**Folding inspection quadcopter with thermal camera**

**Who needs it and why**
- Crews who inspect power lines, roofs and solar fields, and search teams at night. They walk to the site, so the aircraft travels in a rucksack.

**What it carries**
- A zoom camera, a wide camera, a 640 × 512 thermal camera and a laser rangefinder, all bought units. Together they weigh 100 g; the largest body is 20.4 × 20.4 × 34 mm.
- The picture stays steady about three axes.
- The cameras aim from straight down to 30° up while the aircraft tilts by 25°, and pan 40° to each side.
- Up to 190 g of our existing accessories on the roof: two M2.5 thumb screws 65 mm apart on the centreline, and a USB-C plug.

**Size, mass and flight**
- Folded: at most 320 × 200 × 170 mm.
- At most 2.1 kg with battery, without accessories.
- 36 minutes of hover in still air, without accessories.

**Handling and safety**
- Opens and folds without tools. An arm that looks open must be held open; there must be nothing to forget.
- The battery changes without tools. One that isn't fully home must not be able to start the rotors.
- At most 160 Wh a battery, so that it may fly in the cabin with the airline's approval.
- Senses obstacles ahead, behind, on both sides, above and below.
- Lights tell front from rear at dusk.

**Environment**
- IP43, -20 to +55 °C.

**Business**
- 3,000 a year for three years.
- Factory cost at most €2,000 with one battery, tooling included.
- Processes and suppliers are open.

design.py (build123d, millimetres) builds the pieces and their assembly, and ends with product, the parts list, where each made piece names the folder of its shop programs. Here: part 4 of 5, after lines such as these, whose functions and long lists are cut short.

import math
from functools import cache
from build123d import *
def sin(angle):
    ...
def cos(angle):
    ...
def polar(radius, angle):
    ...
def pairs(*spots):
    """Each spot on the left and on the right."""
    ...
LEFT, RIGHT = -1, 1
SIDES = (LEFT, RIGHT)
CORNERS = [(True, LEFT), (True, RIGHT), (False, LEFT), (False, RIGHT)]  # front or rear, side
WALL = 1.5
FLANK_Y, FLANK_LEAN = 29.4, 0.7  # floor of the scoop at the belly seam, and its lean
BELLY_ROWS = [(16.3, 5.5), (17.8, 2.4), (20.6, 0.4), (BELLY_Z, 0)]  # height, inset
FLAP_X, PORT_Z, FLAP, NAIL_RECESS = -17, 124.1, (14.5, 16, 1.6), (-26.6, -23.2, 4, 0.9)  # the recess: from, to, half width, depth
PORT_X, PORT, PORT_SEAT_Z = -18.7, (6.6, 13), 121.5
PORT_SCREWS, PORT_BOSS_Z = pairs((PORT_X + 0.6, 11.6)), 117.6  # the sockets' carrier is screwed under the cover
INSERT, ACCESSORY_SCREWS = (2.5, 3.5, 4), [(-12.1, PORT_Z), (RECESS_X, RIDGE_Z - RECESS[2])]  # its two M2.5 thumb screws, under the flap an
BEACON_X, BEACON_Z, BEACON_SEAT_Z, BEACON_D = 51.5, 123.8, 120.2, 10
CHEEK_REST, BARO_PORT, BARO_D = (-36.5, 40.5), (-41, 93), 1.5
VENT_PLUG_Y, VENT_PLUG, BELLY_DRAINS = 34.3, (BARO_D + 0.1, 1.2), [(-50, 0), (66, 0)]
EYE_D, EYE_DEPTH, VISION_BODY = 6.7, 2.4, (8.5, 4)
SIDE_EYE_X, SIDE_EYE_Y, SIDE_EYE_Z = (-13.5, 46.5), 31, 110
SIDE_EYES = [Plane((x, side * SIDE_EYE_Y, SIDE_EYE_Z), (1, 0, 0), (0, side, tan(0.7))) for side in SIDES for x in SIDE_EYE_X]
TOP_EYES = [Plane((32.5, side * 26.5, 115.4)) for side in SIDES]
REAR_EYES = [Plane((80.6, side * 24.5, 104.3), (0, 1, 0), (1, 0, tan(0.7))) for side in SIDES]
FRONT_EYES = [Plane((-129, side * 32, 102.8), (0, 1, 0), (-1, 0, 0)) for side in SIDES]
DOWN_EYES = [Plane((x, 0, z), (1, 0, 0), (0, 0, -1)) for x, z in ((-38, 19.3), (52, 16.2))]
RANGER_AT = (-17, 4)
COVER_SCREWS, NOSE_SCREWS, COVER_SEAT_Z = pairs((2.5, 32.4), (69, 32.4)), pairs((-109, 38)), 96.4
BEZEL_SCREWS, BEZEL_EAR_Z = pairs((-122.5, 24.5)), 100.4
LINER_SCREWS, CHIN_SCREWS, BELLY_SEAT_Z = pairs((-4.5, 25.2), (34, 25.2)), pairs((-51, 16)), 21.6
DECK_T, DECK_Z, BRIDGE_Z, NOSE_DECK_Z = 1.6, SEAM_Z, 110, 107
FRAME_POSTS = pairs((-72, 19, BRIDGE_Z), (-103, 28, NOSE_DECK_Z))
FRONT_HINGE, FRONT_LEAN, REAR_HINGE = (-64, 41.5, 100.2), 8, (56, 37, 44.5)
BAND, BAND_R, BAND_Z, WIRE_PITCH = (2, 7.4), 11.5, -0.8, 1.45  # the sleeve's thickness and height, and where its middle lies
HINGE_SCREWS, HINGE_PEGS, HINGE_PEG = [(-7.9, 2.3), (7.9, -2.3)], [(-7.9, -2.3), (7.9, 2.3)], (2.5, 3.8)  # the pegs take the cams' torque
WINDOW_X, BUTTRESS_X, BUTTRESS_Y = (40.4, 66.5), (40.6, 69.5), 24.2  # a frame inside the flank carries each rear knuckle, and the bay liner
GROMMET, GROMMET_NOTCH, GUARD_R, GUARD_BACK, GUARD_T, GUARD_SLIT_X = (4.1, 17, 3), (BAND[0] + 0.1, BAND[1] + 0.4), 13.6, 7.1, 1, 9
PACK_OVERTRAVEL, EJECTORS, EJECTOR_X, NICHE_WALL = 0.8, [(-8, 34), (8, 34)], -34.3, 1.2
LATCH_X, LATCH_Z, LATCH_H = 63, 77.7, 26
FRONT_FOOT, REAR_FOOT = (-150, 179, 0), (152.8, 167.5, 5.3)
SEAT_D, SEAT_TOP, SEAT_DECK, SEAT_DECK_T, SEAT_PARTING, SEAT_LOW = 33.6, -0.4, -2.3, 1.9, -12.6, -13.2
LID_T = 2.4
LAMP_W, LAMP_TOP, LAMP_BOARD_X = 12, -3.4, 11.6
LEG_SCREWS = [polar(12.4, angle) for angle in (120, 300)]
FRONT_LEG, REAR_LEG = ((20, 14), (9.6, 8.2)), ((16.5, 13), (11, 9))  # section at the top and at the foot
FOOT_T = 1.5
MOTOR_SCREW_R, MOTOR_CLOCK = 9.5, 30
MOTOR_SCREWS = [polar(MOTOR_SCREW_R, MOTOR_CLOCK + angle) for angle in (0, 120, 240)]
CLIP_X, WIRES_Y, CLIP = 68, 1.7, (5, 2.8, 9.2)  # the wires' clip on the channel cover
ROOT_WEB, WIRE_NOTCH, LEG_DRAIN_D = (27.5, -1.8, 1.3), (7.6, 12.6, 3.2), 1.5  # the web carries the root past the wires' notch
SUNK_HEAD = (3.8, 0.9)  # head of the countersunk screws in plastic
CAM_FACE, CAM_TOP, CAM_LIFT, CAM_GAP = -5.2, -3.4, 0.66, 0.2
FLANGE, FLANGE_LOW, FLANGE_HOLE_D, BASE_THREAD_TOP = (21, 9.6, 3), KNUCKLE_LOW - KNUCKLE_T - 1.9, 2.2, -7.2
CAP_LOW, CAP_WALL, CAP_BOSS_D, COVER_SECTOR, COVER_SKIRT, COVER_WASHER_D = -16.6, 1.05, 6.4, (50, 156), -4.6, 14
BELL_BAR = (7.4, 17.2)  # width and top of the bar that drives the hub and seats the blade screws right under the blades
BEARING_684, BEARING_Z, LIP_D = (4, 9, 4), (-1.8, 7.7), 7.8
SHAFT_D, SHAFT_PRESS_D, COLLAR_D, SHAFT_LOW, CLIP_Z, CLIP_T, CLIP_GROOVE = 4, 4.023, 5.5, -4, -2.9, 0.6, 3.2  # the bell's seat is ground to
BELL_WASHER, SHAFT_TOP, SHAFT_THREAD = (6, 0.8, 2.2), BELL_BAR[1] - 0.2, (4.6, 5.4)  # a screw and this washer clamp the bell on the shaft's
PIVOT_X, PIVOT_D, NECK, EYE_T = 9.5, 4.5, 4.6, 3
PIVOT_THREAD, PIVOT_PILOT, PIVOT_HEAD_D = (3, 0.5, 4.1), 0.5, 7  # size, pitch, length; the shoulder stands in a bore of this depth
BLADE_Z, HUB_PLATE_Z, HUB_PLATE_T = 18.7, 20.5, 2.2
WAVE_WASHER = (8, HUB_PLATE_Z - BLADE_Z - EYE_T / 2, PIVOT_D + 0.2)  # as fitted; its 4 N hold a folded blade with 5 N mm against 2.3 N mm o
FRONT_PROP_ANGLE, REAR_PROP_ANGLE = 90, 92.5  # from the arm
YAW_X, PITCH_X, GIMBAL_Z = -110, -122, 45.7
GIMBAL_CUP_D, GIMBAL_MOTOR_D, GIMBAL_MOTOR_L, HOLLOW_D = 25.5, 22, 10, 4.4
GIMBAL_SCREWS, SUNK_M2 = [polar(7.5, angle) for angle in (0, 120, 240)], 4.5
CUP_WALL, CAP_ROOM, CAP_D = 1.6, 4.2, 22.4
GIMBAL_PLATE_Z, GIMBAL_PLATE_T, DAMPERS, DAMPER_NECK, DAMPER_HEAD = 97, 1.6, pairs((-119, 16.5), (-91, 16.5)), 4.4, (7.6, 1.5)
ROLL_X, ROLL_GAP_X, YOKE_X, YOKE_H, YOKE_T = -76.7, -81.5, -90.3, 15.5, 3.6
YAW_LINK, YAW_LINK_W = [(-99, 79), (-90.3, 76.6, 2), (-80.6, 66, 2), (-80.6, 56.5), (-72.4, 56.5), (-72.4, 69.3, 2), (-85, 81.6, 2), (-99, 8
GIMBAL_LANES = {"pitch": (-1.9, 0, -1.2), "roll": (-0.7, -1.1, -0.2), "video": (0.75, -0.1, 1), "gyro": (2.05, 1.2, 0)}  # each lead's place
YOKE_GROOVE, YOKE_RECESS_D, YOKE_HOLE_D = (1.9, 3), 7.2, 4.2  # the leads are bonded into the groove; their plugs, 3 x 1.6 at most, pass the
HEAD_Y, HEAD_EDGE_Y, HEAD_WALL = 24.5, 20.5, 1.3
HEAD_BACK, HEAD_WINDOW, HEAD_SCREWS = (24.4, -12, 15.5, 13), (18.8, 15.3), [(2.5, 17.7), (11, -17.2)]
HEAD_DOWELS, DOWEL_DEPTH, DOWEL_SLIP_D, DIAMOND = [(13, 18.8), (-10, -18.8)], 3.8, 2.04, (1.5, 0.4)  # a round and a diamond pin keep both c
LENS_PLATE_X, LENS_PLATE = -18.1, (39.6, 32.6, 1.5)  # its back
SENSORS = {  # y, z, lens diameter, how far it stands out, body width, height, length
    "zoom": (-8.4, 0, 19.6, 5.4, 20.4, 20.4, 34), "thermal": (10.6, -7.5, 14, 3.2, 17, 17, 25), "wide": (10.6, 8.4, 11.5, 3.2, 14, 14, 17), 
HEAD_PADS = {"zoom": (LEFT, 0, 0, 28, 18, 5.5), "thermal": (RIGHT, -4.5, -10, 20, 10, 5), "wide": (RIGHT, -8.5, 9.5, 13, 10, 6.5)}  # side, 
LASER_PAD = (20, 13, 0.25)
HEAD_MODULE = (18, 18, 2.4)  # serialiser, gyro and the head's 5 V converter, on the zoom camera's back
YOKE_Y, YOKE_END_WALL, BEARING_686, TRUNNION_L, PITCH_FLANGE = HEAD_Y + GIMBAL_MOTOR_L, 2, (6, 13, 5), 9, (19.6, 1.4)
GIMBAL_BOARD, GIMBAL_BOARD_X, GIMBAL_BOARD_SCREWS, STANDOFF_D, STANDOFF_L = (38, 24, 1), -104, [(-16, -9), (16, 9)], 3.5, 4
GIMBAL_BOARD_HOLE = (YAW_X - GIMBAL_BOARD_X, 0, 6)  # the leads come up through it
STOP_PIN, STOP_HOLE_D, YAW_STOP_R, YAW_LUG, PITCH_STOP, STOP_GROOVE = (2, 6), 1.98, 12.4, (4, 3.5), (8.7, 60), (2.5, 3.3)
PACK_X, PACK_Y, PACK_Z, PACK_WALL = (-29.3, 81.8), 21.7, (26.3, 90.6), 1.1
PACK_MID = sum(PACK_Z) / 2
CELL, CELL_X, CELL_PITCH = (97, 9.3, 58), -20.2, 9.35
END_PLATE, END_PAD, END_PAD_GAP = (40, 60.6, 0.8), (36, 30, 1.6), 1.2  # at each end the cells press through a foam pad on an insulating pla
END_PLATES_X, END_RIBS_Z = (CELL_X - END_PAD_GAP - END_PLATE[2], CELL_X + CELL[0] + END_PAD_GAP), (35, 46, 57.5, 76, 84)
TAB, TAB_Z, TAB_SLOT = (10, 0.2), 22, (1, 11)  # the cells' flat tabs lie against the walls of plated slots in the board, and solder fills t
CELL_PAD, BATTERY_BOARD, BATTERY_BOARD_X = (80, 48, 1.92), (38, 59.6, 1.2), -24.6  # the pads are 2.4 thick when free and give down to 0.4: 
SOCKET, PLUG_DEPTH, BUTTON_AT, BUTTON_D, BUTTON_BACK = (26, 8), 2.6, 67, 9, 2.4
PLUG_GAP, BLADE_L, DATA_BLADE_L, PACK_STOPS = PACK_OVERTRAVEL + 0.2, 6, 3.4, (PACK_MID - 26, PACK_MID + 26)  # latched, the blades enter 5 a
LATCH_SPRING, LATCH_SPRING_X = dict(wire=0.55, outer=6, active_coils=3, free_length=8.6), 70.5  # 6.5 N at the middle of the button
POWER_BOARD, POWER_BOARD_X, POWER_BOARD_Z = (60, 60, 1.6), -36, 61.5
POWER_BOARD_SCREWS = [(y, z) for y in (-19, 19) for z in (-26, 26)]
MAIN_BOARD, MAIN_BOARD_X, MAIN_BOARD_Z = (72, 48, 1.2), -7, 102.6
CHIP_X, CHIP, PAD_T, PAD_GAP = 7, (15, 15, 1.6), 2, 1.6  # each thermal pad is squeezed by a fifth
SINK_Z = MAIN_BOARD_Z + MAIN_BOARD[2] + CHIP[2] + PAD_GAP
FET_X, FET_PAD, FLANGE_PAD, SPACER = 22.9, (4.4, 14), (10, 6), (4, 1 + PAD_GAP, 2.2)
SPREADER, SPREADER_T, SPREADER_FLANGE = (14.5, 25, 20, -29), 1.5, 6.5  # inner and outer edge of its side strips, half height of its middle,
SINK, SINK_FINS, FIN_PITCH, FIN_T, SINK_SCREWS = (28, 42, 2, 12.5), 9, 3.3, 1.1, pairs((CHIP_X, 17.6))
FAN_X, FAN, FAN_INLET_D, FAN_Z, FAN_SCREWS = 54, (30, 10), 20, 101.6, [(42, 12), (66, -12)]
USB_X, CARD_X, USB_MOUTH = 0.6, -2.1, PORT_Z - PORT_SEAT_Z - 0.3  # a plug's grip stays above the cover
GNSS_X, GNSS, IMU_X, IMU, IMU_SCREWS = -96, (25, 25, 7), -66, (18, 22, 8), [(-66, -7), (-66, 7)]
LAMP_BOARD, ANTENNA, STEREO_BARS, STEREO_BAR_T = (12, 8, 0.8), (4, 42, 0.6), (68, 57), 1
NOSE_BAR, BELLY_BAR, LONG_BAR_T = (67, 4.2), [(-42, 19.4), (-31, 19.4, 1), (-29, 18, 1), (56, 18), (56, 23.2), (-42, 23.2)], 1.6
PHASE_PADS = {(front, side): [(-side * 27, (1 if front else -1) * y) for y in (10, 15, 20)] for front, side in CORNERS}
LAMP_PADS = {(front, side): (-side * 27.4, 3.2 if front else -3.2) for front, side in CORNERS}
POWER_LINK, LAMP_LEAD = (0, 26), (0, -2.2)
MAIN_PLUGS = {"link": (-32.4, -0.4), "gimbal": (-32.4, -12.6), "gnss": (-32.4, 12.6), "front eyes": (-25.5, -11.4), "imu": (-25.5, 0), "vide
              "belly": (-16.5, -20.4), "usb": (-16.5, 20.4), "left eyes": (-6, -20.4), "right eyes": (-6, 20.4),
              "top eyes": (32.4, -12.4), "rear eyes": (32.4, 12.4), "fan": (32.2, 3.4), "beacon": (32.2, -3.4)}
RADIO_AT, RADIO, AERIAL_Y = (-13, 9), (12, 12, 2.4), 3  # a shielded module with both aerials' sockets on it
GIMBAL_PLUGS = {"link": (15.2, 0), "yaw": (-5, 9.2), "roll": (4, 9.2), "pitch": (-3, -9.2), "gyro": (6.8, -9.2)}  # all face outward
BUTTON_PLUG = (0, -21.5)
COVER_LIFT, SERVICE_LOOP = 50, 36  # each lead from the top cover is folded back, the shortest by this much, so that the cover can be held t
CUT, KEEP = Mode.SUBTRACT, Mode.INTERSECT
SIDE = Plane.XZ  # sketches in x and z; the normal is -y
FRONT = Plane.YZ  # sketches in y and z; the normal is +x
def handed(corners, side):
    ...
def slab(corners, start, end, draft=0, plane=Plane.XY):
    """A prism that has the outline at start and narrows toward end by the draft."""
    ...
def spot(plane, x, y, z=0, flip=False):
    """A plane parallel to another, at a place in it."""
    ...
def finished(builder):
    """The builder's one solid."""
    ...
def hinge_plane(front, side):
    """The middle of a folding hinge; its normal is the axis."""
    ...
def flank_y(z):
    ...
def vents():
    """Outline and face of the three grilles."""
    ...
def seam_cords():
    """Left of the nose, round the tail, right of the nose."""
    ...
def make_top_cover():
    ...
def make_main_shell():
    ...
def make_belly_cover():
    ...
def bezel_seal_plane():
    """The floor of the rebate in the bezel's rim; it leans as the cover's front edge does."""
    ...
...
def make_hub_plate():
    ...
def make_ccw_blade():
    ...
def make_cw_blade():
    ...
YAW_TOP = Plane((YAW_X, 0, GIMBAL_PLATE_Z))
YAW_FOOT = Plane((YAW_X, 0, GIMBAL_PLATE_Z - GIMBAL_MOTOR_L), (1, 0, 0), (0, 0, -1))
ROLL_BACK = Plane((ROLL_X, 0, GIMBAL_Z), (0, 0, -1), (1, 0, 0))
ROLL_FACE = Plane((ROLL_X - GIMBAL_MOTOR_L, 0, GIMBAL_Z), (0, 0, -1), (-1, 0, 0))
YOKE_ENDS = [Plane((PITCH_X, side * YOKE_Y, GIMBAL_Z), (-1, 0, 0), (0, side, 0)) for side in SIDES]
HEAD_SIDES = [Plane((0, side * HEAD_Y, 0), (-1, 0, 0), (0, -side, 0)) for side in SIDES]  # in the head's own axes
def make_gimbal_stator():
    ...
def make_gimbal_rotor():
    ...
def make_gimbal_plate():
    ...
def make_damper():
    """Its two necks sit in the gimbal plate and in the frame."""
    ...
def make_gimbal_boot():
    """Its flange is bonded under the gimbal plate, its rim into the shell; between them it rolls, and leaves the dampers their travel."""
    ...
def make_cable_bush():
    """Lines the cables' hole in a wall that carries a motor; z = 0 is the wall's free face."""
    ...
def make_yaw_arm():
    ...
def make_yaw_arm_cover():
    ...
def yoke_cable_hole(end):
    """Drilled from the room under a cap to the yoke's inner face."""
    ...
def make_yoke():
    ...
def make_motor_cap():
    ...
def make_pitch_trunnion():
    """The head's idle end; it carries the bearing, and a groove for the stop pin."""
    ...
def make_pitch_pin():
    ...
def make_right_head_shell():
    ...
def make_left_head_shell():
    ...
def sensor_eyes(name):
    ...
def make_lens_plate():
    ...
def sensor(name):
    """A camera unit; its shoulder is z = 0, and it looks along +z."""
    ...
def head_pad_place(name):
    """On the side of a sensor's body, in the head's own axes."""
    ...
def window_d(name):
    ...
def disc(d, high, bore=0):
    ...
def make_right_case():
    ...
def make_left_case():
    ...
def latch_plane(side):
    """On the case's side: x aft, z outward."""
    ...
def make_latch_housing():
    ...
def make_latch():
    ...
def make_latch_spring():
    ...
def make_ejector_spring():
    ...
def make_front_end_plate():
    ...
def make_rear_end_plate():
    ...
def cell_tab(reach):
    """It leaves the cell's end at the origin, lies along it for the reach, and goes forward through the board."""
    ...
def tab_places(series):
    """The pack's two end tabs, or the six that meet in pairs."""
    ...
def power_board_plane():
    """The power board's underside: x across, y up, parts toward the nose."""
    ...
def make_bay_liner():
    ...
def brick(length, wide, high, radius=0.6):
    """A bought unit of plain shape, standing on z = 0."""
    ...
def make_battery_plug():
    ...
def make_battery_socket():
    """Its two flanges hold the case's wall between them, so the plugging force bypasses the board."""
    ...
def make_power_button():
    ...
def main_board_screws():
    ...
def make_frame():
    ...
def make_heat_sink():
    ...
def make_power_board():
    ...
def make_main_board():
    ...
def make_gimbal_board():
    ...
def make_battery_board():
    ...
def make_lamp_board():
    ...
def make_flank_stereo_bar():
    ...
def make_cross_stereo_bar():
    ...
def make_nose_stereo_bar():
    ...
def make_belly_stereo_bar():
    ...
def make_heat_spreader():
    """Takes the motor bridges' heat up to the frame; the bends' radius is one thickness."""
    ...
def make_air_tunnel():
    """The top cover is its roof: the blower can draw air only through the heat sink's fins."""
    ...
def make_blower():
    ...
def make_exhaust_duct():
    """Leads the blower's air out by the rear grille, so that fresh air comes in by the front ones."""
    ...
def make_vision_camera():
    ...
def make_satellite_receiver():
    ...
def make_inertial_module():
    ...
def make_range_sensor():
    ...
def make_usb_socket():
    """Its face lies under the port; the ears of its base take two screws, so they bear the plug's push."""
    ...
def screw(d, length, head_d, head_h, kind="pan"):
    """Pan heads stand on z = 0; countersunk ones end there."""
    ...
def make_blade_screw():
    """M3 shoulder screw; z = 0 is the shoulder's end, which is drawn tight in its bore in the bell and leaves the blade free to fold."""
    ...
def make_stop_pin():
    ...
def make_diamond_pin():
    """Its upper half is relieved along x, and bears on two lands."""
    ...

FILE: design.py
def make_circlip():
    with BuildPart() as clip:
        add(disc(7, CLIP_T, CLIP_GROOVE))
        add(slab([(0, -1.35), (4, -2), (4, 2), (0, 1.35)], 0, CLIP_T), mode=CUT)
    return finished(clip)


def bearing_rings(size, split):
    bore, outside, wide = size
    return disc(split, wide, bore), disc(outside, wide, split + 0.06)


# ---------------------------------------------------------------- where the pieces stand
def at(plane, x=0, y=0, z=0, flip=False):
    return spot(plane, x, y, z, flip).location


def up(x, y, z):
    return Pos(x, y, z)


def down(x, y, z):
    """A screw that goes in from below."""
    return at(Plane.XY, x, y, z, True)


ARMS = [arm_plane(*corner) for corner in CORNERS]
SEATS = [seat_plane(*corner) for corner in CORNERS]
HINGES = [hinge_plane(*corner) for corner in CORNERS]

ROTORS = [Plane(seat.location * Rot(0, 0, side * (FRONT_PROP_ANGLE if front else REAR_PROP_ANGLE))) for seat, (front, side) in zip(SEATS, CORNERS)]
BLADES = [[Plane(rotor.location * Rot(0, 0, turn) * Pos(PIVOT_X, 0, BLADE_Z)) for turn in (0, 180)] for rotor in ROTORS]
HEAD_AT = Pos(PITCH_X, 0, GIMBAL_Z)
LENS_PLANE = Plane((PITCH_X + LENS_PLATE_X, 0, GIMBAL_Z), (0, -1, 0), (-1, 0, 0))
GIMBAL_MOTORS = [YAW_TOP, ROLL_BACK, YOKE_ENDS[0]]
CAPS = [YAW_FOOT.offset(CUP_WALL).location * Rot(0, 0, 180), ROLL_BACK.offset(CUP_WALL).location, *(end.offset(YOKE_END_WALL).location for end in YOKE_ENDS)]
EYES = SIDE_EYES + TOP_EYES + REAR_EYES + FRONT_EYES + DOWN_EYES
PLUG_PLANE = Plane((POWER_BOARD_X, 0, PACK_MID), (0, 1, 0), (1, 0, 0))
BATTERY_BOARD_PLANE = Plane((BATTERY_BOARD_X - BATTERY_BOARD[2], 0, PACK_MID), (0, 1, 0), (1, 0, 0))
MAIN_BOARD_PLANE = Plane((MAIN_BOARD_X, 0, MAIN_BOARD_Z))
GIMBAL_BOARD_PLANE = Plane((GIMBAL_BOARD_X, 0, GIMBAL_PLATE_Z + STANDOFF_L))
BEACON_BOARD_PLANE = Plane((BEACON_X, 0, BEACON_SEAT_Z - LAMP_BOARD[2]))
LAMP_PLANES = [Plane(seat.from_local_coords((LAMP_BOARD_X - LAMP_BOARD[2], 0, SEAT_LOW + 0.4 + LAMP_BOARD[1] / 2)), seat.y_dir, seat.x_dir) for seat in SEATS]


def on_side(plane, side):
    """A plane of the right arm, for either side."""
    flip = lambda v: (v.X, side * v.Y, v.Z)
    return Plane(flip(plane.origin), flip(plane.x_dir), flip(plane.z_dir))


def between(a, b, z):
    """Midway between two cameras, with x along their base line."""
    return at(Plane((a.origin + b.origin) / 2, b.origin - a.origin, a.z_dir), z=z)


def cover_place(front, side):
    return hub_plane(front, side) * Rot(0, 0, side * (-1 if front else 1) * sum(COVER_SECTOR) / 2)


def antenna_plane(side):
    """Along the outer wall, inside a front leg."""
    leg = leg_plane(True)
    (top, _), (foot, _) = FRONT_LEG
    length = (leg_line(True)[0] - leg_line(True)[1].origin).length
    a, b = (Vector(top / 2 + (foot - top) / 2 * depth / length - WALL, 0, -depth) for depth in (0, ANTENNA[1]))
    wall = Plane(leg.from_local_coords((a + b) / 2), leg.y_dir, -(leg.x_dir + leg.z_dir * ((b.X - a.X) / ANTENNA[1])))
    return Plane(seat_plane(True, side).location * on_side(wall, side).location)


def grommet_place(side):
    """Against the flank and the front of the buttress."""
    z = REAR_HINGE[2] + BAND_Z
    return Plane((BUTTRESS_X[0] + 0.1 - GROMMET[2] * (side == RIGHT), side * (flank_y(z) - WALL), z), (0, side * cos(FLANK_LEAN), -sin(FLANK_LEAN)), (side, 0, 0)).location


def foot_place(front, side):
    x, y, z = FRONT_FOOT if front else REAR_FOOT
    return Pos(x, side * y, z + FOOT_T)


# ---------------------------------------------------------------- wiring
def run(body, plane, *points):
    """Points of a cable in one plane's coordinates."""
    return [(body, plane.from_local_coords(Vector(point))) for point in points]


def cable(d, finish, *runs):
    """A point that has no direction of its own takes that from its neighbour behind to its neighbour ahead."""
    points = [point for part in runs for point in part]
    steps = [(b[1] - a[1]).normalized() for a, b in zip(points, points[1:])]
    ways = [own[0] if own else behind + ahead for (_, _, *own), behind, ahead in zip(points, steps[:1] + steps, steps + steps[-1:])]
    return {"d": d, "finish": finish, "through": [[body, xyz(point, 2), xyz(way.normalized(), 3)] for (body, point, *_), way in zip(points, ways)]}


def xyz(vector, digits=6):
    return [round(v, digits) + 0 for v in Vector(vector)]


def loose(*points):
    return run("frame", Plane.XY, *points)


def on_track(body, k, angle, lane, outward=0, leaving=False):
    """A wire on the hinge cover, so many degrees round from the open arm; it heads on round the hub, or a little outward."""
    (front, side), hinge = CORNERS[k], HINGES[k]
    angle = arm_heading(front) + inward(front) * angle
    (x, y), (u, v) = handed([polar(BAND_R + leaving, angle), polar(1, angle + inward(front) * (90 - outward))], side)
    return [(body, hinge.from_local_coords((x, y, BAND_Z + WIRE_PITCH * lane)), hinge.x_dir * u + hinge.y_dir * v)]


def arm_run(k, lane):
    """From the motor's seat down the channel and round the hub; the lanes lie one above the other."""
    (front, side), body = CORNERS[k], ARM_BODIES[k]
    _, seat, rows = arm_layout(front)
    way, lift = inward(front), WIRE_PITCH * lane
    inside = [(x, way * y, low + 4.6 + lift) for (x, _, low, _, _), y in zip(rows[:2:-1][1:], (4.6, 3, WIRES_Y, WIRES_Y, 2.3))] + [(17, way * 2.3, rows[1][2] + 5.6 + lift)]
    inside.insert(3, tuple(clip_plane(front).from_local_coords((CLIP[0], 0, 4.6 + lift))))
    inside.append((WIRE_NOTCH[1], way * 2.9, lift + BAND_Z - 0.5))
    return run(body, ARMS[k], *handed(inside, side)) + on_track(body, k, 38, lane - 1.3 * front) + on_track(body, k, 58, lane - 0.6 * front, 10) + on_track("frame", k, 148, lane, -12, not front)


def through_guard(side, lane):
    return run("frame", HINGES[side == RIGHT], *handed([(GUARD_SLIT_X, y, BAND_Z + WIRE_PITCH * lane) for y in (-9.5, -13.5)], side))


def into_body(k, lane):
    """The loops are long enough for the power board to be soldered over the shell's rim, and lowered afterwards."""
    front, side = CORNERS[k]
    lift = WIRE_PITCH * lane
    if front:
        return through_guard(side, lane) + loose(*handed([(-56, 22 - 0.5 * lift, 95 + lift), (-54, 17 - lift, 80), (-52, 15 - lift, 62), (-48, 22 - lift, 58 - lift)], side))
    z = REAR_HINGE[2] + BAND_Z + lift
    return loose(*handed([(43.4, 28.4, z), (40.4, 27, z), (37, 27, z), (28, 26, z + 8), (16, 26, 76 + lift), (0, 26, 78 + lift), (-14, 26, 54 + 2 * lift), (-24, 26, 46 + 2 * lift)], side))


def arm_cables(k):
    front, side = CORNERS[k]
    body, seat, board, way = ARM_BODIES[k], SEATS[k], power_board_plane(), -side * inward(front)
    pad = lambda x, y: run("frame", board, *([(x, y - 2, 8), (x, y, POWER_BOARD[2])] if front else [(x, y, -5), (x, y, 0)]))
    out = []
    for lane, (x, y) in zip((-1, 0, 1), PHASE_PADS[front, side][::1 if front else -1]):
        start = run(body, seat, *handed([(-12.3, 1.8 * lane, 2), (-13.2, 1.8 * lane, -3), (-15, lane - 2, -7.4 + lane)], way))
        out.append(cable(1.4, "black rubber", start, arm_run(k, lane), into_body(k, lane), pad(x, y)))
    start = run(body, LAMP_PLANES[k], (*LAMP_LEAD, 0)) + run(body, seat, *handed([(6, 0, -11), (-6, -2, -11), (-15, -4, -11)], way))
    out.append(cable(1.1, "black rubber", start, arm_run(k, -2), into_body(k, -2), pad(*LAMP_PADS[front, side])))
    if front:
        start = run(body, antenna_plane(side), (0, side * (2 - ANTENNA[1] / 2), ANTENNA[2])) + run(body, seat, *handed([(3, 0, -13), (-5, -3, -9), (-15, -5, -6)], side))
        x, y = RADIO_AT[0] - 3, RADIO_AT[1] + side * AERIAL_Y
        out.append(cable(1.1, "black rubber", start, arm_run(k, 2), through_guard(side, 2), loose(*handed([(-50, 27.6, 106), (-42, 21, 113), (-32, 17, 117)], side)),
                         run("frame", MAIN_BOARD_PLANE, (x - 4, y, 9), (x, y, MAIN_BOARD[2] + RADIO[2]))))
    return out


def to_main(name):
    x, y = MAIN_PLUGS[name]
    return run("frame", MAIN_BOARD_PLANE, (x, y, 9.5), (x, y, 5))


def under_tunnel(name, reach=0):
    """To a plug behind the heat sink."""
    x, y = MAIN_PLUGS[name]
    return run("frame", MAIN_BOARD_PLANE, (x + reach + 3 * bool(reach), y, 2.7 if reach else 6), (x + reach, y, 2.7))


def to_gimbal(name):
    """Out of a motor's plug, back over the gimbal board and down its hole."""
    x, y = GIMBAL_PLUGS[name]
    way, hole = math.copysign(1, y), GIMBAL_BOARD_HOLE[0]
    return run("frame", GIMBAL_BOARD_PLANE, (x, y + way * 1.5, 1.9), (x, y + way * 5, 2.4), (x - 1, y + way * 4, 4.4), ((x + hole) / 2, way * 6, 4.4), (hole, way * 1.6, 2.4))


def gimbal_run(name):
    """Down the yaw motor's hollow shaft and the yaw arm's channel, then through the roll motor's."""
    lane, u, y = GIMBAL_LANES[name]
    channel_run = [(x, lane, z) for x, z in ((-106, 83.4), (-102, 83.1), (-99, 83.1), (-95, 81.6), (-88.6, 79.3), (-77.4, 68), (-76, 63), (-73.9, 60.4), (-73.6, 55))]
    points = loose((YAW_X + u, y, 99.6), (YAW_X + u, y, 94)) + run("yaw arm", Plane.XY, (YAW_X + u, y, 88), (YAW_X + u + 0.4, y, 85), *channel_run)
    if name == "roll":
        return points + run("yaw arm", Plane.XY, (-73.4, y, 50), (-74.4, y, GIMBAL_Z + 1.6), (ROLL_X, y, GIMBAL_Z + 1.5))
    return points + run("yaw arm", Plane.XY, (-73.4, y, 48 - u), (-75.4, y, GIMBAL_Z - u), (-79, y, GIMBAL_Z - u)) + run("yoke", Plane.XY, (YOKE_X + 5, y, GIMBAL_Z - u), (YOKE_X + 2, y, GIMBAL_Z - u))


def yoke_run(side, lift=0):
    end = YOKE_ENDS[side == RIGHT]
    inside = [(-89.8, 3.2), (-89.4, 7), (-89.6, 19), (-92.6, 26), (-97, 31.6), (-103, 33.6)]
    return (run("yoke", Plane.XY, *[(x, side * y, GIMBAL_Z + lift) for x, y in inside]) + run("yoke", yoke_cable_hole(end), (lift, 0, 8), (lift, 0, 3.4))
            + run("yoke", end, (-3.6, side * lift, YOKE_END_WALL + 1.4)))


def into_head(lift, end):
    """Through the pitch pin, and between the cameras' pads to the sensor module."""
    return (run("yoke", YOKE_ENDS[1], (0, lift, 0.4), (0, lift, -4))
            + run("head", Plane(HEAD_AT), (0, HEAD_Y, lift), (3.6, 21, lift), (9, 19.6, lift), (18.5, 7, end), (20.8, 0, end), (18.3, -4, end)))


def folded_back(x, y, z, way, reach, drop=3.4):
    """A service loop: out along a level way, down round a half circle, and back."""
    start, way, down = Vector(x, y, z), Vector(way), Vector(0, 0, -drop)
    turn = start + way * reach
    return [("frame", *spot) for spot in ((start, way), (turn, way), (turn + way * drop / 2 + down / 2, down), (turn + down, -way), (start + down, -way))]


def behind(eye):
    return run("frame", eye, (0, VISION_BODY[0] / 2, -3))


def wiring():
    flex, wire, aft, ahead, half_loop = "#b8742c plastic", "black rubber", (1, 0, 0), (-1, 0, 0), SERVICE_LOOP / 2
    leads = [lead for k in range(4) for lead in arm_cables(k)]
    leads += [
        cable(2.6, wire, run("frame", power_board_plane(), (*POWER_LINK, 5), (*POWER_LINK, 10)), loose((-48, 0, 95), (-47, 0, 106), (-44, 0, 112)), to_main("link")),
        cable(2.4, wire, run("frame", GIMBAL_BOARD_PLANE, (GIMBAL_PLUGS["link"][0] + 2, 0, 2.5)), loose((-81, -3, 103.6), (-77, -12, 103), (-70, -13, 103), (-58, -13, 103), (-48, -11.4, 106), (-44, -11.4, 111)), to_main("gimbal")),
        cable(1.4, wire, loose((GNSS_X + GNSS[0] / 2, 6, 110.4), (-79, 7, 114), (-60, 12.6, 117), (-45, 12.6, 116)), to_main("gnss")),
        cable(1.4, wire, loose((IMU_X + IMU[0] / 2, 5, 104), (-48, 5, 106), (-43, 4, 114), (-36, 2, 115)), to_main("imu")),
        cable(1.2, wire, loose((FAN_X - 14, 1, 105)), under_tunnel("fan", 2)),
        cable(1.1, wire, run("frame", BEACON_BOARD_PLANE, (*LAMP_LEAD, 0)), loose((47, -5, 117.6), (42.2, -12, 119.5), (42.4, -16, 119.4)), folded_back(46, -19, 117.8, aft, half_loop, 6.6),
              loose((40, -18, 109.4), (35, -7, 106)), under_tunnel("beacon", 2)),
        cable(0.4, flex, loose((PORT_X + USB_X, 7, PORT_BOSS_Z - 1.6)), folded_back(-17, 3, 113.2, (0, -1, 0), half_loop), loose((-17, 13, 110.2), (-21, 18.5, 113.5)), to_main("usb")),
        cable(1.2, wire, to_gimbal("yaw"), loose((YAW_X - 1.4, 0, 99.4), (YAW_X - 1.6, 0, GIMBAL_PLATE_Z))),
        cable(1.2, wire, to_gimbal("roll"), gimbal_run("roll")),
        cable(1.2, wire, to_gimbal("pitch"), gimbal_run("pitch"), yoke_run(LEFT), run("yoke", YOKE_ENDS[0], (-1.8, 0, 2), (-1.6, 0, 0))),
        cable(1.6, "grey rubber", to_main("video")[::-1], loose((-38, 8, 115), (-45, 9, 111), (-48, 11.4, 106), (-58, 13, 103), (-76, 13, 103), (-86, 7, 105), (-95, 4.5, 105.4), (-104, 2, 105.4), (-109, 1.2, 103)), gimbal_run("video"), yoke_run(RIGHT, 0.5), into_head(0.5, 5)),
        cable(0.9, wire, to_gimbal("gyro"), gimbal_run("gyro"), yoke_run(RIGHT, -0.9), into_head(-0.9, -2))]
    leads += [cable(0.5, flex, run("head", LENS_PLANE, (-y, z, -length)), run("head", Plane(HEAD_AT), (18, y / 2, z * 0.8), (21.4, y / 4, z / 3))) for y, z, *_, length in SENSORS.values()]
    for side, plug in zip(SIDES, ("left eyes", "right eyes")):
        near, far = ((x, side * 28, SIDE_EYE_Z + 4.3) for x in SIDE_EYE_X)
        leads += [cable(0.4, flex, loose(near, (near[0], side * 26.2, 117)), folded_back(-10, side * 24, 118.2, aft, SERVICE_LOOP - 3), to_main(plug)),
                  cable(0.4, flex, loose(far, (far[0] - 2, side * 25, 116.6)), folded_back(47, side * 23.5, 117.2, aft, half_loop, 3), loose((34, side * 18, 115.4), (-6, side * 19, 116)), to_main(plug))]
    for side in SIDES:
        leads += [cable(0.4, flex, loose((32.5, side * 22.2, 114), (31, side * 20.8, 113.8)), folded_back(26, side * 20.6, 113.6, ahead, SERVICE_LOOP - 3), loose((27.4, side * 17.5, 109.8), (25.4, side * 9 - 5.4, 109.8)), under_tunnel("top eyes")),
                  cable(0.4, flex, loose((78, side * 24.5, 108.6), (76, side * 24, 111), (66, side * 23.5, 111), (40, side * 23.5, 109.4)), folded_back(21, side * 23.5, 109.4, ahead, half_loop, 2.8),
                        loose((25, side * 20, 107.6), (28, side * 9 + 7, 108.2), (26.4, 12.4, 108.8)), under_tunnel("rear eyes")[1:]),
                  cable(0.4, flex, loose((-125, side * 32, 104), (-118, side * 29, 110.5), (-100, side * 22, 113), (-78, side * 13, 116), (-56, side * 4 - 7.4, 118), (-38, -11.4, 117)), to_main("front eyes"))]
    chin = loose((-44, -3, 25), (-49, -6, 36), (-53, -8, 80), (-50, -6, 96), (-47, -6, 106), (-38, -17, 114))
    leads += [cable(0.4, flex, loose((DOWN_EYES[0].origin.X, 0, 23.3)), chin, to_main("belly")),
              cable(0.4, flex, loose((DOWN_EYES[1].origin.X, 0, 20.2), (40, -2, 22.4), (-10, -3.6, 22.4), (-30, -3.4, 22.6), (-34, -3.2, 23.45), (-37.5, -3, 23.9)), chin, to_main("belly")),
              cable(0.8, wire, loose((RANGER_AT[0] - 4.5, 7, 20), (-31, 7, 21.6), (-42, 7, 23)), chin, to_main("belly"))]
    low = PACK_Z[0] + 2.2
    under_cells = [(x, y, low) for x, y in ((-21.5, 0), (-10, -2), (1, -4), (23, 4), (46, -4), (69, 4), (75, 0.5), (78, 0))]  # round the ends of the ribs
    leads.append(cable(0.5, wire, run("battery", BATTERY_BOARD_PLANE, *[(BUTTON_PLUG[0], BUTTON_PLUG[1] - down, BATTERY_BOARD[2] + 0.9) for down in (1.5, 6)]),
                       run("battery", Plane.XY, *under_cells, (79.8, 0, low + 1.8), (79.9, 0, low + 5), (79.9, 0, BUTTON_AT - BUTTON_D / 2 - 1))))
    return leads


PLACES = ["front left", "front right", "rear left", "rear right"]
ARM_BODIES = [f"{place} arm" for place in PLACES]


if __name__ == "__main__":
    tapping = {length: screw(2, length, 3.8, 1.66) for length in (6, 8, 10)}
    sunk_tapping = screw(2, 7, *SUNK_HEAD, "sunk")
    sunk = {length: screw(2, length, SUNK_M2, 1.24, "sunk") for length in (4, 6, 30)}
    frame_screw, motor_screw, blade_screw, circlip = screw(2, 5, 3.8, 2), screw(2.5, 5, 4.5, 2.5), make_blade_screw(), make_circlip()
    inner_684, outer_684 = bearing_rings(BEARING_684, 5.6)
    inner_686, outer_686 = bearing_rings(BEARING_686, 8.2)
    camera, damper, lamp_board, lamp_lens, motor_cap = make_vision_camera(), make_damper(), make_lamp_board(), make_lamp_lens(), make_motor_cap()
    sleeve, cam, hinge_flange, hinge_pin, hinge_spring, hinge_cover = make_hinge_sleeve(), make_hinge_cam(), make_hinge_base(), make_hinge_pin(), make_hinge_spring(), make_hinge_cover()
    front_cap, rear_cap, flank_bar, cross_bar = make_front_hinge_cap(), make_rear_hinge_cap(), make_flank_stereo_bar(), make_cross_stereo_bar()
    base, spacer, stator, ring, bell, shaft = make_motor_base(), make_bearing_spacer(), make_stator(), make_magnet_ring(), make_motor_bell(), make_motor_shaft()
    hub, hub_plate, cw_blade, ccw_blade, bell_washer = make_propeller_hub(), make_hub_plate(), make_cw_blade(), make_ccw_blade(), disc(*BELL_WASHER)
    gimbal_stator, gimbal_rotor, latch, latch_housing = make_gimbal_stator(), make_gimbal_rotor(), make_latch(), make_latch_housing()
    latch_spring, cell, cell_pad = make_latch_spring(), brick(CELL[1], CELL[2], CELL[0], 1.5), brick(*CELL_PAD)
    shim, foot, antenna, standoff = disc(5.6, 0.5, 4.1), revolved([(0, 0), (3.5, 0), (2.95, -FOOT_T), (0, -FOOT_T)]), brick(*ANTENNA), disc(STANDOFF_D, STANDOFF_L, 2)
    cable_clip, cable_bush, stop_pin, grommet, vent_plug = make_cable_clip(), make_cable_bush(), make_stop_pin(), make_grommet(), disc(*VENT_PLUG)
    insert, wave_washer, board_spacer, fet_pad, flange_pad = disc(INSERT[1], -INSERT[2], INSERT[0]), disc(*WAVE_WASHER), disc(*SPACER), brick(*FET_PAD, PAD_T), brick(*FLANGE_PAD, PAD_T)
    ejector_spring, end_tab, series_tab, end_pad = make_ejector_spring(), cell_tab(TAB_SLOT[0] / 2), cell_tab((CELL_PITCH - TAB_SLOT[0]) / 2 + TAB[1]), brick(*END_PAD)
    spreader = power_board_plane().offset(POWER_BOARD[2] + SPACER[1])
    sensor_at = {name: at(LENS_PLANE, -y, z) for name, (y, z, *_) in SENSORS.items()}
    window_at = {name: [sensor_at[name] * Pos(x, 0, SENSORS[name][3] - 1.2) for x in sensor_eyes(name)] for name in SENSORS}
    window = {name: disc(window_d(name), 0.8) for name in SENSORS}
    head_sides = [Plane(HEAD_AT * plane.location) for plane in HEAD_SIDES]
    motor_walls = [(YAW_TOP, GIMBAL_PLATE_T), (YAW_FOOT, CUP_WALL), (ROLL_BACK, CUP_WALL), (YOKE_ENDS[0], YOKE_END_WALL), *((plane, HEAD_WALL) for plane in head_sides), (YOKE_ENDS[1], YOKE_END_WALL + PITCH_FLANGE[1])]
    dowel_line = Vector(HEAD_DOWELS[1]) - Vector(HEAD_DOWELS[0])
    dowel_at = [HEAD_AT * SIDE.location * Plane((x, z, -STOP_PIN[1] / 2), dowel_line).location for x, z in HEAD_DOWELS]
    bearing_at = at(YOKE_ENDS[1], z=TRUNNION_L - GIMBAL_MOTOR_L - BEARING_686[2])

    assembly = Compound(children=[
        Location() * make_main_shell(),  # Main shell-1
        Location() * make_top_cover(),  # Top cover-1
        Location() * make_belly_cover(),  # Belly cover-1
        Location() * make_nose_bezel(),  # Nose bezel-1
        Location() * make_bay_liner(),  # Bay liner-1
        Location() * make_frame(),  # Frame-1
        Location() * make_left_grille(),  # Left grille-1
        Location() * make_right_grille(),  # Right grille-1
        Location() * make_rear_grille(),  # Rear grille-1
        Location() * vent_mesh(*vents()[0]),  # Left vent mesh-1
        Location() * vent_mesh(*vents()[1]),  # Right vent mesh-1
        Location() * vent_mesh(*vents()[2]),  # Rear vent mesh-1
        up(FLAP_X, 0, PORT_Z) * make_port_flap(),  # Port flap-1
        up(PORT_X, 0, PORT_SEAT_Z) * make_usb_socket(),  # Expansion socket-1
        *[down(x, y, PORT_BOSS_Z - 1.6) * tapping[6] for x, y in PORT_SCREWS],  # Port screw
        Location() * seam_cords()[0],  # Left seam cord-1
        Location() * seam_cords()[1],  # Tail seam cord-1
        Location() * seam_cords()[2],  # Right seam cord-1
        bezel_seal_plane().location * make_bezel_seal(),  # Bezel seal-1
        *[at(FRONT, y, z, EJECTOR_X) * ejector_spring for y, z in EJECTORS],  # Ejector spring
        *[up(x, 0, z) * insert for x, z in ACCESSORY_SCREWS],  # Accessory insert
        HINGES[0].location * make_left_splash_guard(),  # Left splash guard-1
        HINGES[1].location * make_right_splash_guard(),  # Right splash guard-1
        *[grommet_place(side) * grommet for side in SIDES],  # Grommet
        *[at(SIDE, *BARO_PORT, -side * VENT_PLUG_Y, side == RIGHT) * vent_plug for side in SIDES],  # Vent plug
        up(BEACON_X, 0, BEACON_Z) * make_beacon_lens(),  # Beacon lens-1
        *[plane.location * lamp_board for plane in LAMP_PLANES + [BEACON_BOARD_PLANE]],  # Lamp board
        *[eye.location * camera for eye in EYES],  # Vision camera
        *[between(*SIDE_EYES[k:k + 2], -VISION_BODY[1] - STEREO_BAR_T) * Pos(0, 3 * side) * flank_bar for k, side in zip((0, 2), SIDES)],  # Flank stereo bar
        *[between(*two, -VISION_BODY[1] - STEREO_BAR_T) * cross_bar for two in (TOP_EYES, REAR_EYES)],  # Cross stereo bar

        between(*FRONT_EYES, -0.2 - NOSE_BAR[1] / 2) * Rot(90, 0, 0) * Pos(0, 0, VISION_BODY[0] / 2) * make_nose_stereo_bar(),  # Nose stereo bar-1
        at(SIDE, z=VISION_BODY[0] / 2) * make_belly_stereo_bar(),  # Belly stereo bar-1
        up(*RANGER_AT, BELLY_ROWS[0][0] + WALL) * make_range_sensor(),  # Range sensor-1
        power_board_plane().location * make_power_board(),  # Power board-1
        PLUG_PLANE.location * make_battery_plug(),  # Battery plug-1
        spreader.location * make_heat_spreader(),  # Heat spreader-1
        *[at(spreader, x, y, -SPACER[1]) * board_spacer for x, y in POWER_BOARD_SCREWS],  # Board spacer
        *[at(spreader, x, y, -PAD_GAP) * fet_pad for x, y in pairs((0.2 - FET_X, 15), (FET_X - 0.2, 15))],  # Bridge thermal pad
        *[up(spreader.origin.X + SPREADER_T + SPREADER_FLANGE / 2, side * sum(SPREADER[:2]) / 2, DECK_Z - PAD_GAP) * Rot(0, 0, 90) * flange_pad for side in SIDES],  # Frame thermal pad
        MAIN_BOARD_PLANE.location * make_main_board(),  # Main board-1
        up(CHIP_X, 0, MAIN_BOARD_Z + MAIN_BOARD[2]) * brick(*CHIP),  # Processor-1
        up(CHIP_X, 0, SINK_Z - PAD_GAP) * brick(CHIP[0], CHIP[1], PAD_T),  # Thermal pad-1
        up(CHIP_X, 0, SINK_Z) * make_heat_sink(),  # Heat sink-1
        up(FAN_X, 0, FAN_Z) * make_blower(),  # Blower-1
        Location() * make_exhaust_duct(),  # Exhaust duct-1
        Location() * make_air_tunnel(),  # Air tunnel-1
        up(GNSS_X, 0, NOSE_DECK_Z + DECK_T) * make_satellite_receiver(),  # Satellite receiver-1
        up(IMU_X, 0, BRIDGE_Z - IMU[2]) * make_inertial_module(),  # Inertial module-1
        *[down(x, y, COVER_SEAT_Z) * tapping[8] for x, y in COVER_SCREWS + NOSE_SCREWS],  # Shell screw
        *[down(x, y, BELLY_SEAT_Z) * tapping[8] for x, y in LINER_SCREWS + CHIN_SCREWS],  # Shell screw
        *[up(x, y, BEZEL_EAR_Z + 1.6) * tapping[6] for x, y in BEZEL_SCREWS],  # Short tapping screw
        *[at(spreader, x, y, SPREADER_T) * tapping[10] for x, y in POWER_BOARD_SCREWS],  # Long tapping screw
        *[at(hinge, x, y, FLANGE_LOW, True) * tapping[6] for hinge in HINGES for x, y in HINGE_SCREWS],  # Short tapping screw
        *[down(x, y, z - WALL) * frame_screw for x, y, z in FRAME_POSTS],  # Frame screw
        *[up(x, y, MAIN_BOARD_Z + MAIN_BOARD[2]) * frame_screw for x, y in main_board_screws()],  # Frame screw
        *[up(x, y, SINK_Z + SINK[2]) * frame_screw for x, y in SINK_SCREWS],  # Frame screw
        *[up(x, y, FAN_Z + 2) * frame_screw for x, y in FAN_SCREWS],  # Frame screw
        *[up(x, y, BRIDGE_Z + DECK_T) * frame_screw for x, y in IMU_SCREWS],  # Frame screw
        *[at(GIMBAL_BOARD_PLANE, x, y, GIMBAL_BOARD[2]) * frame_screw for x, y in GIMBAL_BOARD_SCREWS],  # Frame screw

        Location() * make_left_case(),  # Left battery case-1
        Location() * make_right_case(),  # Right battery case-1
        *[at(FRONT, (k - 1.5) * CELL_PITCH, PACK_MID, CELL_X) * cell for k in range(4)],  # Cell
        *[at(latch_plane(side), CELL_X + CELL[0] / 2, side * (LATCH_Z - PACK_MID), -PACK_WALL - CELL_PAD[2]) * cell_pad for side in SIDES],  # Cell pad
        *[place * end_tab for place in tab_places(False)],  # End tab
        *[place * series_tab for place in tab_places(True)],  # Series tab
        at(FRONT, 0, PACK_MID, END_PLATES_X[0]) * make_front_end_plate(),  # Front end plate-1
        at(FRONT, 0, PACK_MID, END_PLATES_X[1]) * make_rear_end_plate(),  # Rear end plate-1
        *[at(FRONT, 0, PACK_MID, x, flip) * end_pad for x, flip in ((CELL_X - END_PAD_GAP, False), (END_PLATES_X[1], True))],  # End pad
        BATTERY_BOARD_PLANE.location * make_battery_board(),  # Battery board-1
        at(PLUG_PLANE, z=PLUG_DEPTH + PLUG_GAP) * make_battery_socket(),  # Battery socket-1
        at(FRONT, 0, BUTTON_AT, PACK_X[1]) * make_power_button(),  # Power button-1
        *[latch_plane(side).location * latch_housing for side in SIDES],  # Latch housing
        *[latch_plane(side).location * latch for side in SIDES],  # Latch
        *[at(latch_plane(side), LATCH_SPRING_X) * latch_spring for side in SIDES],  # Latch spring

        ARMS[0].location * make_front_left_arm(),  # Front left arm-1
        ARMS[1].location * make_front_right_arm(),  # Front right arm-1
        ARMS[2].location * make_rear_left_arm(),  # Rear left arm-1
        ARMS[3].location * make_rear_right_arm(),  # Rear right arm-1
        ARMS[0].location * make_front_left_channel_cover(),  # Front left channel cover-1
        ARMS[1].location * make_front_right_channel_cover(),  # Front right channel cover-1
        ARMS[2].location * make_rear_left_channel_cover(),  # Rear left channel cover-1
        ARMS[3].location * make_rear_right_channel_cover(),  # Rear right channel cover-1
        SEATS[0].location * make_front_left_leg(),  # Front left leg-1
        SEATS[1].location * make_front_right_leg(),  # Front right leg-1
        SEATS[2].location * make_rear_left_leg(),  # Rear left leg-1
        SEATS[3].location * make_rear_right_leg(),  # Rear right leg-1
        *[foot_place(*corner) * foot for corner in CORNERS],  # Foot pad
        *[antenna_plane(side).location * antenna for side in SIDES],  # Antenna
        *[seat.location * lamp_lens for seat in SEATS[:2]],  # Red lamp lens
        *[seat.location * lamp_lens for seat in SEATS[2:]],  # Green lamp lens
        *[arm.location * on_side(place, side).location * sunk_tapping for arm, (front, side) in zip(ARMS, CORNERS) for place in cover_screw_seats(front)],  # Arm screw
        *[at(seat, x, side * y, SEAT_LOW - LID_T, True) * sunk_tapping for seat, (_, side) in zip(SEATS, CORNERS) for x, y in LEG_SCREWS],  # Arm screw
        *[arm.location * on_side(clip_plane(front), side).location * cable_clip for arm, (front, side) in zip(ARMS, CORNERS)],  # Cable clip
        *[cam_place(*corner) * sleeve for corner in CORNERS],  # Hinge sleeve
        *[cam_place(*corner) * cam for corner in CORNERS],  # Hinge cam
        *[at(hinge, z=CAM_TOP) * hinge_spring for hinge in HINGES],  # Hinge spring
        *[hinge.location * hinge_flange for hinge in HINGES],  # Hinge base
        *[hinge.location * hinge_pin for hinge in HINGES],  # Hinge pin
        *[cover_place(*corner) * hinge_cover for corner in CORNERS],  # Hinge cover
        *[hinge.location * front_cap for hinge in HINGES[:2]],  # Front hinge cap
        *[hinge.location * Rot(0, 0, 90 - 90 * side) * rear_cap for hinge, side in zip(HINGES[2:], SIDES)],  # Rear hinge cap
        *[at(hinge, 0, 0, CAP_LOW, True) * sunk[6] for hinge in HINGES],  # Hinge cap screw

        *[seat.location * Rot(0, 0, side * MOTOR_CLOCK) * base for seat, (_, side) in zip(SEATS, CORNERS)],  # Motor base
        *[seat.location * stator for seat in SEATS],  # Motor stator
        *[at(seat, z=z) * outer_684 for seat in SEATS for z in BEARING_Z],  # Motor bearing outer ring
        *[at(seat, z=z) * inner_684 for seat in SEATS for z in BEARING_Z],  # Motor bearing inner ring
        *[at(seat, z=BEARING_Z[0] + BEARING_684[2]) * spacer for seat in SEATS],  # Bearing spacer
        *[at(seat, x, side * y, SEAT_DECK - SEAT_DECK_T, True) * motor_screw for seat, (_, side) in zip(SEATS, CORNERS) for x, y in MOTOR_SCREWS],  # Motor screw
        *[rotor.location * ring for rotor in ROTORS],  # Motor magnet ring
        *[rotor.location * bell for rotor in ROTORS],  # Motor bell
        *[rotor.location * shaft for rotor in ROTORS],  # Motor shaft
        *[at(rotor, z=CLIP_Z + CLIP_T) * shim for rotor in ROTORS],  # Shim washer
        *[at(rotor, z=CLIP_Z) * circlip for rotor in ROTORS],  # Circlip
        *[at(rotor, z=BELL_BAR[1]) * bell_washer for rotor in ROTORS],  # Bell washer
        *[at(rotor, z=BELL_BAR[1] + BELL_WASHER[1]) * frame_screw for rotor in ROTORS],  # Bell screw
        *[rotor.location * hub for rotor in ROTORS],  # Propeller hub
        *[rotor.location * hub_plate for rotor in ROTORS],  # Hub plate
        *[at(rotor, way * PIVOT_X, 0, BELL_BAR[1] - PIVOT_PILOT) * blade_screw for rotor in ROTORS for way in SIDES],  # Blade screw
        *[at(plane, z=EYE_T / 2) * wave_washer for two in BLADES for plane in two],  # Wave washer
        *[plane.location * cw_blade for k in (0, 3) for plane in BLADES[k]],  # Clockwise blade
        *[plane.location * ccw_blade for k in (1, 2) for plane in BLADES[k]],  # Anticlockwise blade

        up(0, 0, GIMBAL_PLATE_Z) * make_gimbal_plate(),  # Gimbal plate-1
        *[up(x, y, GIMBAL_PLATE_Z) * damper for x, y in DAMPERS],  # Damper
        up(YAW_X, 0, 0) * make_gimbal_boot(),  # Gimbal boot-1
        *[at(plane, z=wall) * cable_bush for plane, wall in motor_walls[:3] + [(ROLL_FACE, YOKE_T - YOKE_GROOVE[0])]],  # Cable bush
        up(YAW_X + YAW_STOP_R, 0, GIMBAL_PLATE_Z + GIMBAL_PLATE_T - STOP_PIN[1]) * stop_pin,  # Stop pin-1
        at(YOKE_ENDS[1], *polar(*PITCH_STOP), YOKE_END_WALL - STOP_PIN[1]) * stop_pin,  # Stop pin-2
        GIMBAL_BOARD_PLANE.location * make_gimbal_board(),  # Gimbal board-1
        *[at(GIMBAL_BOARD_PLANE, x, y, -STANDOFF_L) * standoff for x, y in GIMBAL_BOARD_SCREWS],  # Stand-off
        *[plane.location * gimbal_stator for plane in GIMBAL_MOTORS],  # Gimbal motor stator
        *[plane.location * gimbal_rotor for plane in GIMBAL_MOTORS],  # Gimbal motor rotor
        Location() * make_yaw_arm(),  # Yaw arm-1
        at(SIDE, z=-YAW_LINK_W / 2) * make_yaw_arm_cover(),  # Yaw arm cover-1
        Location() * make_yoke(),  # Yoke-1
        *[place * motor_cap for place in CAPS],  # Motor cap
        YOKE_ENDS[1].location * make_pitch_pin(),  # Pitch pin-1
        at(YOKE_ENDS[1], z=-GIMBAL_MOTOR_L) * make_pitch_trunnion(),  # Pitch trunnion-1
        bearing_at * outer_686,  # Pitch bearing outer ring-1
        bearing_at * inner_686,  # Pitch bearing inner ring-1
        HEAD_AT * make_left_head_shell(),  # Left head shell-1
        HEAD_AT * make_right_head_shell(),  # Right head shell-1
        LENS_PLANE.location * make_lens_plate(),  # Lens plate-1
        sensor_at["zoom"] * sensor("zoom"),  # Zoom camera-1
        sensor_at["wide"] * sensor("wide"),  # Wide camera-1
        sensor_at["thermal"] * sensor("thermal"),  # Thermal camera-1
        sensor_at["laser"] * sensor("laser"),  # Laser rangefinder-1
        window_at["zoom"][0] * window["zoom"],  # Zoom window-1
        window_at["wide"][0] * window["wide"],  # Wide window-1
        window_at["thermal"][0] * window["thermal"],  # Thermal window-1
        *[place * window["laser"] for place in window_at["laser"]],  # Laser window
        at(LENS_PLANE, -SENSORS["zoom"][0], 0, -SENSORS["zoom"][-1], True) * brick(*HEAD_MODULE),  # Head sensor module-1
        HEAD_AT * head_pad_place("zoom") * brick(*HEAD_PADS["zoom"][3:]),  # Zoom camera pad-1
        HEAD_AT * head_pad_place("thermal") * brick(*HEAD_PADS["thermal"][3:]),  # Thermal camera pad-1
        HEAD_AT * head_pad_place("wide") * brick(*HEAD_PADS["wide"][3:]),  # Wide camera pad-1
        sensor_at["laser"] * Pos(0, SENSORS["laser"][5] / 2, -SENSORS["laser"][6] / 2) * Rot(-90, 0, 90) * brick(*LASER_PAD),  # Rangefinder pad-1
        *[at(plane, x, y, wall) * sunk[4] for plane, wall in motor_walls for x, y in GIMBAL_SCREWS],  # Sunk screw
        *[at(ROLL_FACE, x, y, YOKE_T - 0.1) * sunk[6] for x, y in GIMBAL_SCREWS],  # Yoke screw
        *[HEAD_AT * at(SIDE, x, z, HEAD_Y) * sunk[30] for x, z in HEAD_SCREWS],  # Head screw
        dowel_at[0] * stop_pin,  # Head dowel-1
        dowel_at[1] * make_diamond_pin(),  # Diamond pin-1
    ])

    def copies(name, *numbers):
        return [f"{name}-{n}" for n in numbers or (1,)]

    def some(name, first, count):
        return copies(name, *range(first, first + count))

    def made(folder, material, finish, **words):
        return {"folder": folder, "material": material, "finish": finish, **words}

    def bought(name, material, finish, grams, **words):
        return {"bought": name, "material": material, "finish": finish, "grams": grams, **words}

    def threads(d, pitch, spots, start, end, male=False):
        return [{"male": male, "d": d, "pitch": pitch, "from": [x, y, start], "to": [x, y, end]} for x, y in spots]

    def put(names, way=None, travel=20, **words):
        return {"put": [names] if isinstance(names, str) else names, **({"from": xyz(way), "travel": travel} if way is not None else {}), **words}

    def group(name, *steps):
        return {"group": name, "steps": list(steps)}

    def hinge_joint(name, on, moves, plane, axis, **words):
        return {"name": name, "type": "hinge", "on": on, "moves": moves, "at": xyz(plane.origin), "axis": xyz(axis), **words}

    GREY, BLACK, DARK = "#5c5d5f plastic", "#1b1b1c plastic", "#2a2a2b paint"
    ALLOY, NYLON, STEEL = "aluminium A380", "PA6-GF30", "stainless steel 420"
    X, Y, Z = Vector(1, 0, 0), Vector(0, 1, 0), Vector(0, 0, 1)
    ROTOR_MOTOR = "frameless brushless outrunner motor 2808, 12 slots 14 poles, 620 rpm/V, 14.8 V 170 W, sensorless"
    POUCH_CELL = "lithium-ion pouch cell 3.69 V 8 Ah, 9.3 x 58 x 97, with solderable tabs 10 x 0.2"
    GIMBAL_MOTOR = "brushless gimbal motor 22 x 10, 12 V 3 W, hollow shaft, two bearings, magnetic encoder"

    # Screws in metal threads have a dry locking patch, and the hinge cams are greased.
    pieces = {
        "Main shell": made("main_shell", NYLON, GREY), "Top cover": made("top_cover", "PC-ABS", GREY), "Belly cover": made("belly_cover", "PC-ABS", GREY),
        "Nose bezel": made("nose_bezel", "PC-ABS", GREY), "Bay liner": made("bay_liner", "PC-ABS V0", BLACK), "Frame": made("frame", ALLOY, "aluminium"),
        **{f"{name} grille": made(f"{name.lower()}_grille", "PC-ABS", BLACK) for name in ("Left", "Right", "Rear")},
        **{f"{name} vent mesh": bought("water-repellent vent mesh, self-adhesive", "fabric", BLACK, 0.05) for name in ("Left", "Right", "Rear")},
        "Port flap": made("port_flap", "TPU", "#4a4b4d plastic"), "Beacon lens": made("beacon_lens", "PC", "clear"),
        **{f"{name} stereo bar": made(f"{name.lower()}_stereo_bar", "aluminium 5052-H32", "aluminium") for name in ("Flank", "Cross", "Nose", "Belly")},
        **{f"{name} splash guard": made(f"{name.lower()}_splash_guard", "rubber EPDM", "black rubber") for name in ("Left", "Right")},
        "Grommet": made("grommet", "foam", "black rubber"), "Vent plug": bought("porous water-repellent vent plug 1.6 x 1.2", "PTFE", BLACK, 0.01),
        **{f"{name} seam cord": bought(f"closed-cell EPDM foam cord 0.8 x {length}, self-adhesive", "foam", "black rubber", grams) for name, length, grams in (("Left", 50, 0.01), ("Tail", 340, 0.08), ("Right", 50, 0.01))},
        "Bezel seal": made("bezel_seal", "foam", "black rubber"), "Port screw": {"bought": "TAPPING 2x6", "finish": "blackened steel"},
        "Ejector spring": made("ejector_spring", "stainless steel 304", "steel"),
        "Accessory insert": {"bought": "INSERT M2.5x4", "finish": "blackened steel"},
        "Air tunnel": made("air_tunnel", "PC-ABS", BLACK), "Heat spreader": made("heat_spreader", "aluminium 5052-H32", "aluminium"),
        "Board spacer": bought("spacer 2.2 x 4 x 2.6", "PA6", BLACK, 0.03), "Long tapping screw": {"bought": "TAPPING 2x10", "finish": "blackened steel"},
        "Bridge thermal pad": bought("thermal pad 4.4 x 14 x 2, 6 W/mK", "silicone", "#8fa3b8 rubber", 0.35), "Frame thermal pad": bought("thermal pad 10 x 6 x 2, 6 W/mK", "silicone", "#8fa3b8 rubber", 0.35),
        "Heat sink": made("heat_sink", "aluminium 6063-T6", "aluminium"), "Exhaust duct": made("exhaust_duct", "PC-ABS", BLACK),
        **{f"{name} board": made(f"{name.lower()}_board", "FR4", "green plastic") for name in ("Power", "Main", "Gimbal", "Battery")},
        "Lamp board": made("lamp_board", "FR4", "white plastic"),
        "Expansion socket": bought("USB Type-C and microSD sockets on a carrier with two screw ears", "stainless steel 304", "steel", 2.5),
        "Vision camera": bought("wide-angle global-shutter camera module 8.5 x 8.5, own clock, trigger, reset and address inputs, one LVDS pair, 3.3 V 0.15 W", "PC", "#0c0c0e plastic", 1.2),
        "Range sensor": bought("time-of-flight range sensor module 3.3 V 0.2 W", "PC", BLACK, 1.5),
        "Battery plug": bought("blade battery connector plug, 10 ways, 2.5 pitch, 60 A", "PBT-GF30", BLACK, 4),
        "Battery socket": bought("blade battery connector socket with panel flanges, 10 ways, 2.5 pitch, 60 A", "PBT-GF30", BLACK, 4),
        "Processor": bought("eight-core processor with stacked memory, 21 TOPS, BGA 15 x 15, 7 W", "bakelite", BLACK, 1.2),
        "Thermal pad": bought("thermal pad 15 x 15 x 2, 6 W/mK", "silicone", "#8fa3b8 rubber", 1.4),
        "Blower": bought("blower fan 30 x 30 x 10, 5 V 1 W", "PBT-GF30", BLACK, 8),
        "Satellite receiver": bought("GNSS receiver module with patch antenna and compass, 3.3 V 0.2 W", "ceramic", "#c9b79a plastic", 16),
        "Inertial module": bought("damped inertial sensor module with barometer, 3.3 V 0.3 W", "aluminium 6061-T6", "aluminium", 14,
                                  threads=threads(2, 0.4, [(x - IMU_X, y) for x, y in IMU_SCREWS], IMU[2], IMU[2] - 4.5)),
        "Shell screw": {"bought": "TAPPING 2x8", "finish": "blackened steel"}, "Short tapping screw": {"bought": "TAPPING 2x6", "finish": "blackened steel"},
        "Frame screw": {"bought": "ISO4762 M2x5"}, "Motor screw": {"bought": "ISO4762 M2.5x5"},
        "Sunk screw": {"bought": "ISO10642 M2x4", "finish": "blackened steel"}, "Yoke screw": {"bought": "ISO10642 M2x6", "finish": "blackened steel"},
        "Head screw": {"bought": "ISO10642 M2x30", "finish": "blackened steel"}, "Hinge cap screw": {"bought": "ISO10642 M2x6", "finish": "blackened steel"},
        "Arm screw": bought("countersunk thread-forming screw for plastics 2 x 7", "steel", "blackened steel", 0.17, threads=threads(2, -0.9, [(0, 0)], -SUNK_HEAD[1], -7, True)),
        "Blade screw": bought("shoulder screw M3, shoulder 4.5 x 5, with thread lock", "stainless steel 304", "blackened steel", 1.2, threads=threads(*PIVOT_THREAD[:2], [(0, 0)], 0, -PIVOT_THREAD[2], True)),

        "Left battery case": made("left_case", "PC-ABS V0", GREY), "Right battery case": made("right_case", "PC-ABS V0", GREY),
        "Latch housing": made("latch_housing", "PC-ABS V0", GREY), "Latch": made("latch", "acetal (POM)", GREY), "Latch spring": made("latch_spring", "stainless steel 304", "steel"),
        "Cell": bought(POUCH_CELL, "aluminium laminate", "aluminium", 122), "End tab": bought(POUCH_CELL, "copper", "nickel", 0.08), "Series tab": bought(POUCH_CELL, "copper", "nickel", 0.16),
        "Front end plate": made("front_end_plate", "PC V0", BLACK), "Rear end plate": made("rear_end_plate", "PC V0", BLACK), "End pad": bought("self-adhesive foam pad 36 x 30 x 1.6", "foam", "black rubber", 0.4),
        "Cell pad": bought("self-adhesive foam pad 80 x 48", "foam", "black rubber", 1.2),
        "Power button": bought("sealed momentary push button with four charge lamps, low profile, 9 mm", "PC", "#3a3b3d plastic", 1.5),

        **{f"{place.capitalize()} {part}": made(f"{place} {part}".replace(" ", "_"), NYLON, GREY) for place in PLACES for part in ("arm", "channel cover", "leg")},
        "Foot pad": {"bought": "FOOT 7x1.5", "finish": "#57585a rubber"},
        "Cable clip": bought("self-adhesive cable clip 5 x 2.8 x 9.2", "PA6", BLACK, 0.07),
        "Antenna": bought("dipole strip antenna 2.4 and 5.8 GHz, self-adhesive", "FR4", BLACK, 0.5),
        "Red lamp lens": made("lamp_lens", "PC", "#ff3b3b plastic"), "Green lamp lens": made("lamp_lens", "PC", "#45f5d0 plastic"),
        "Hinge sleeve": made("hinge_sleeve", STEEL, "steel"), "Hinge cam": made("hinge_cam", STEEL, "steel"), "Hinge base": made("hinge_base", STEEL, "steel"),
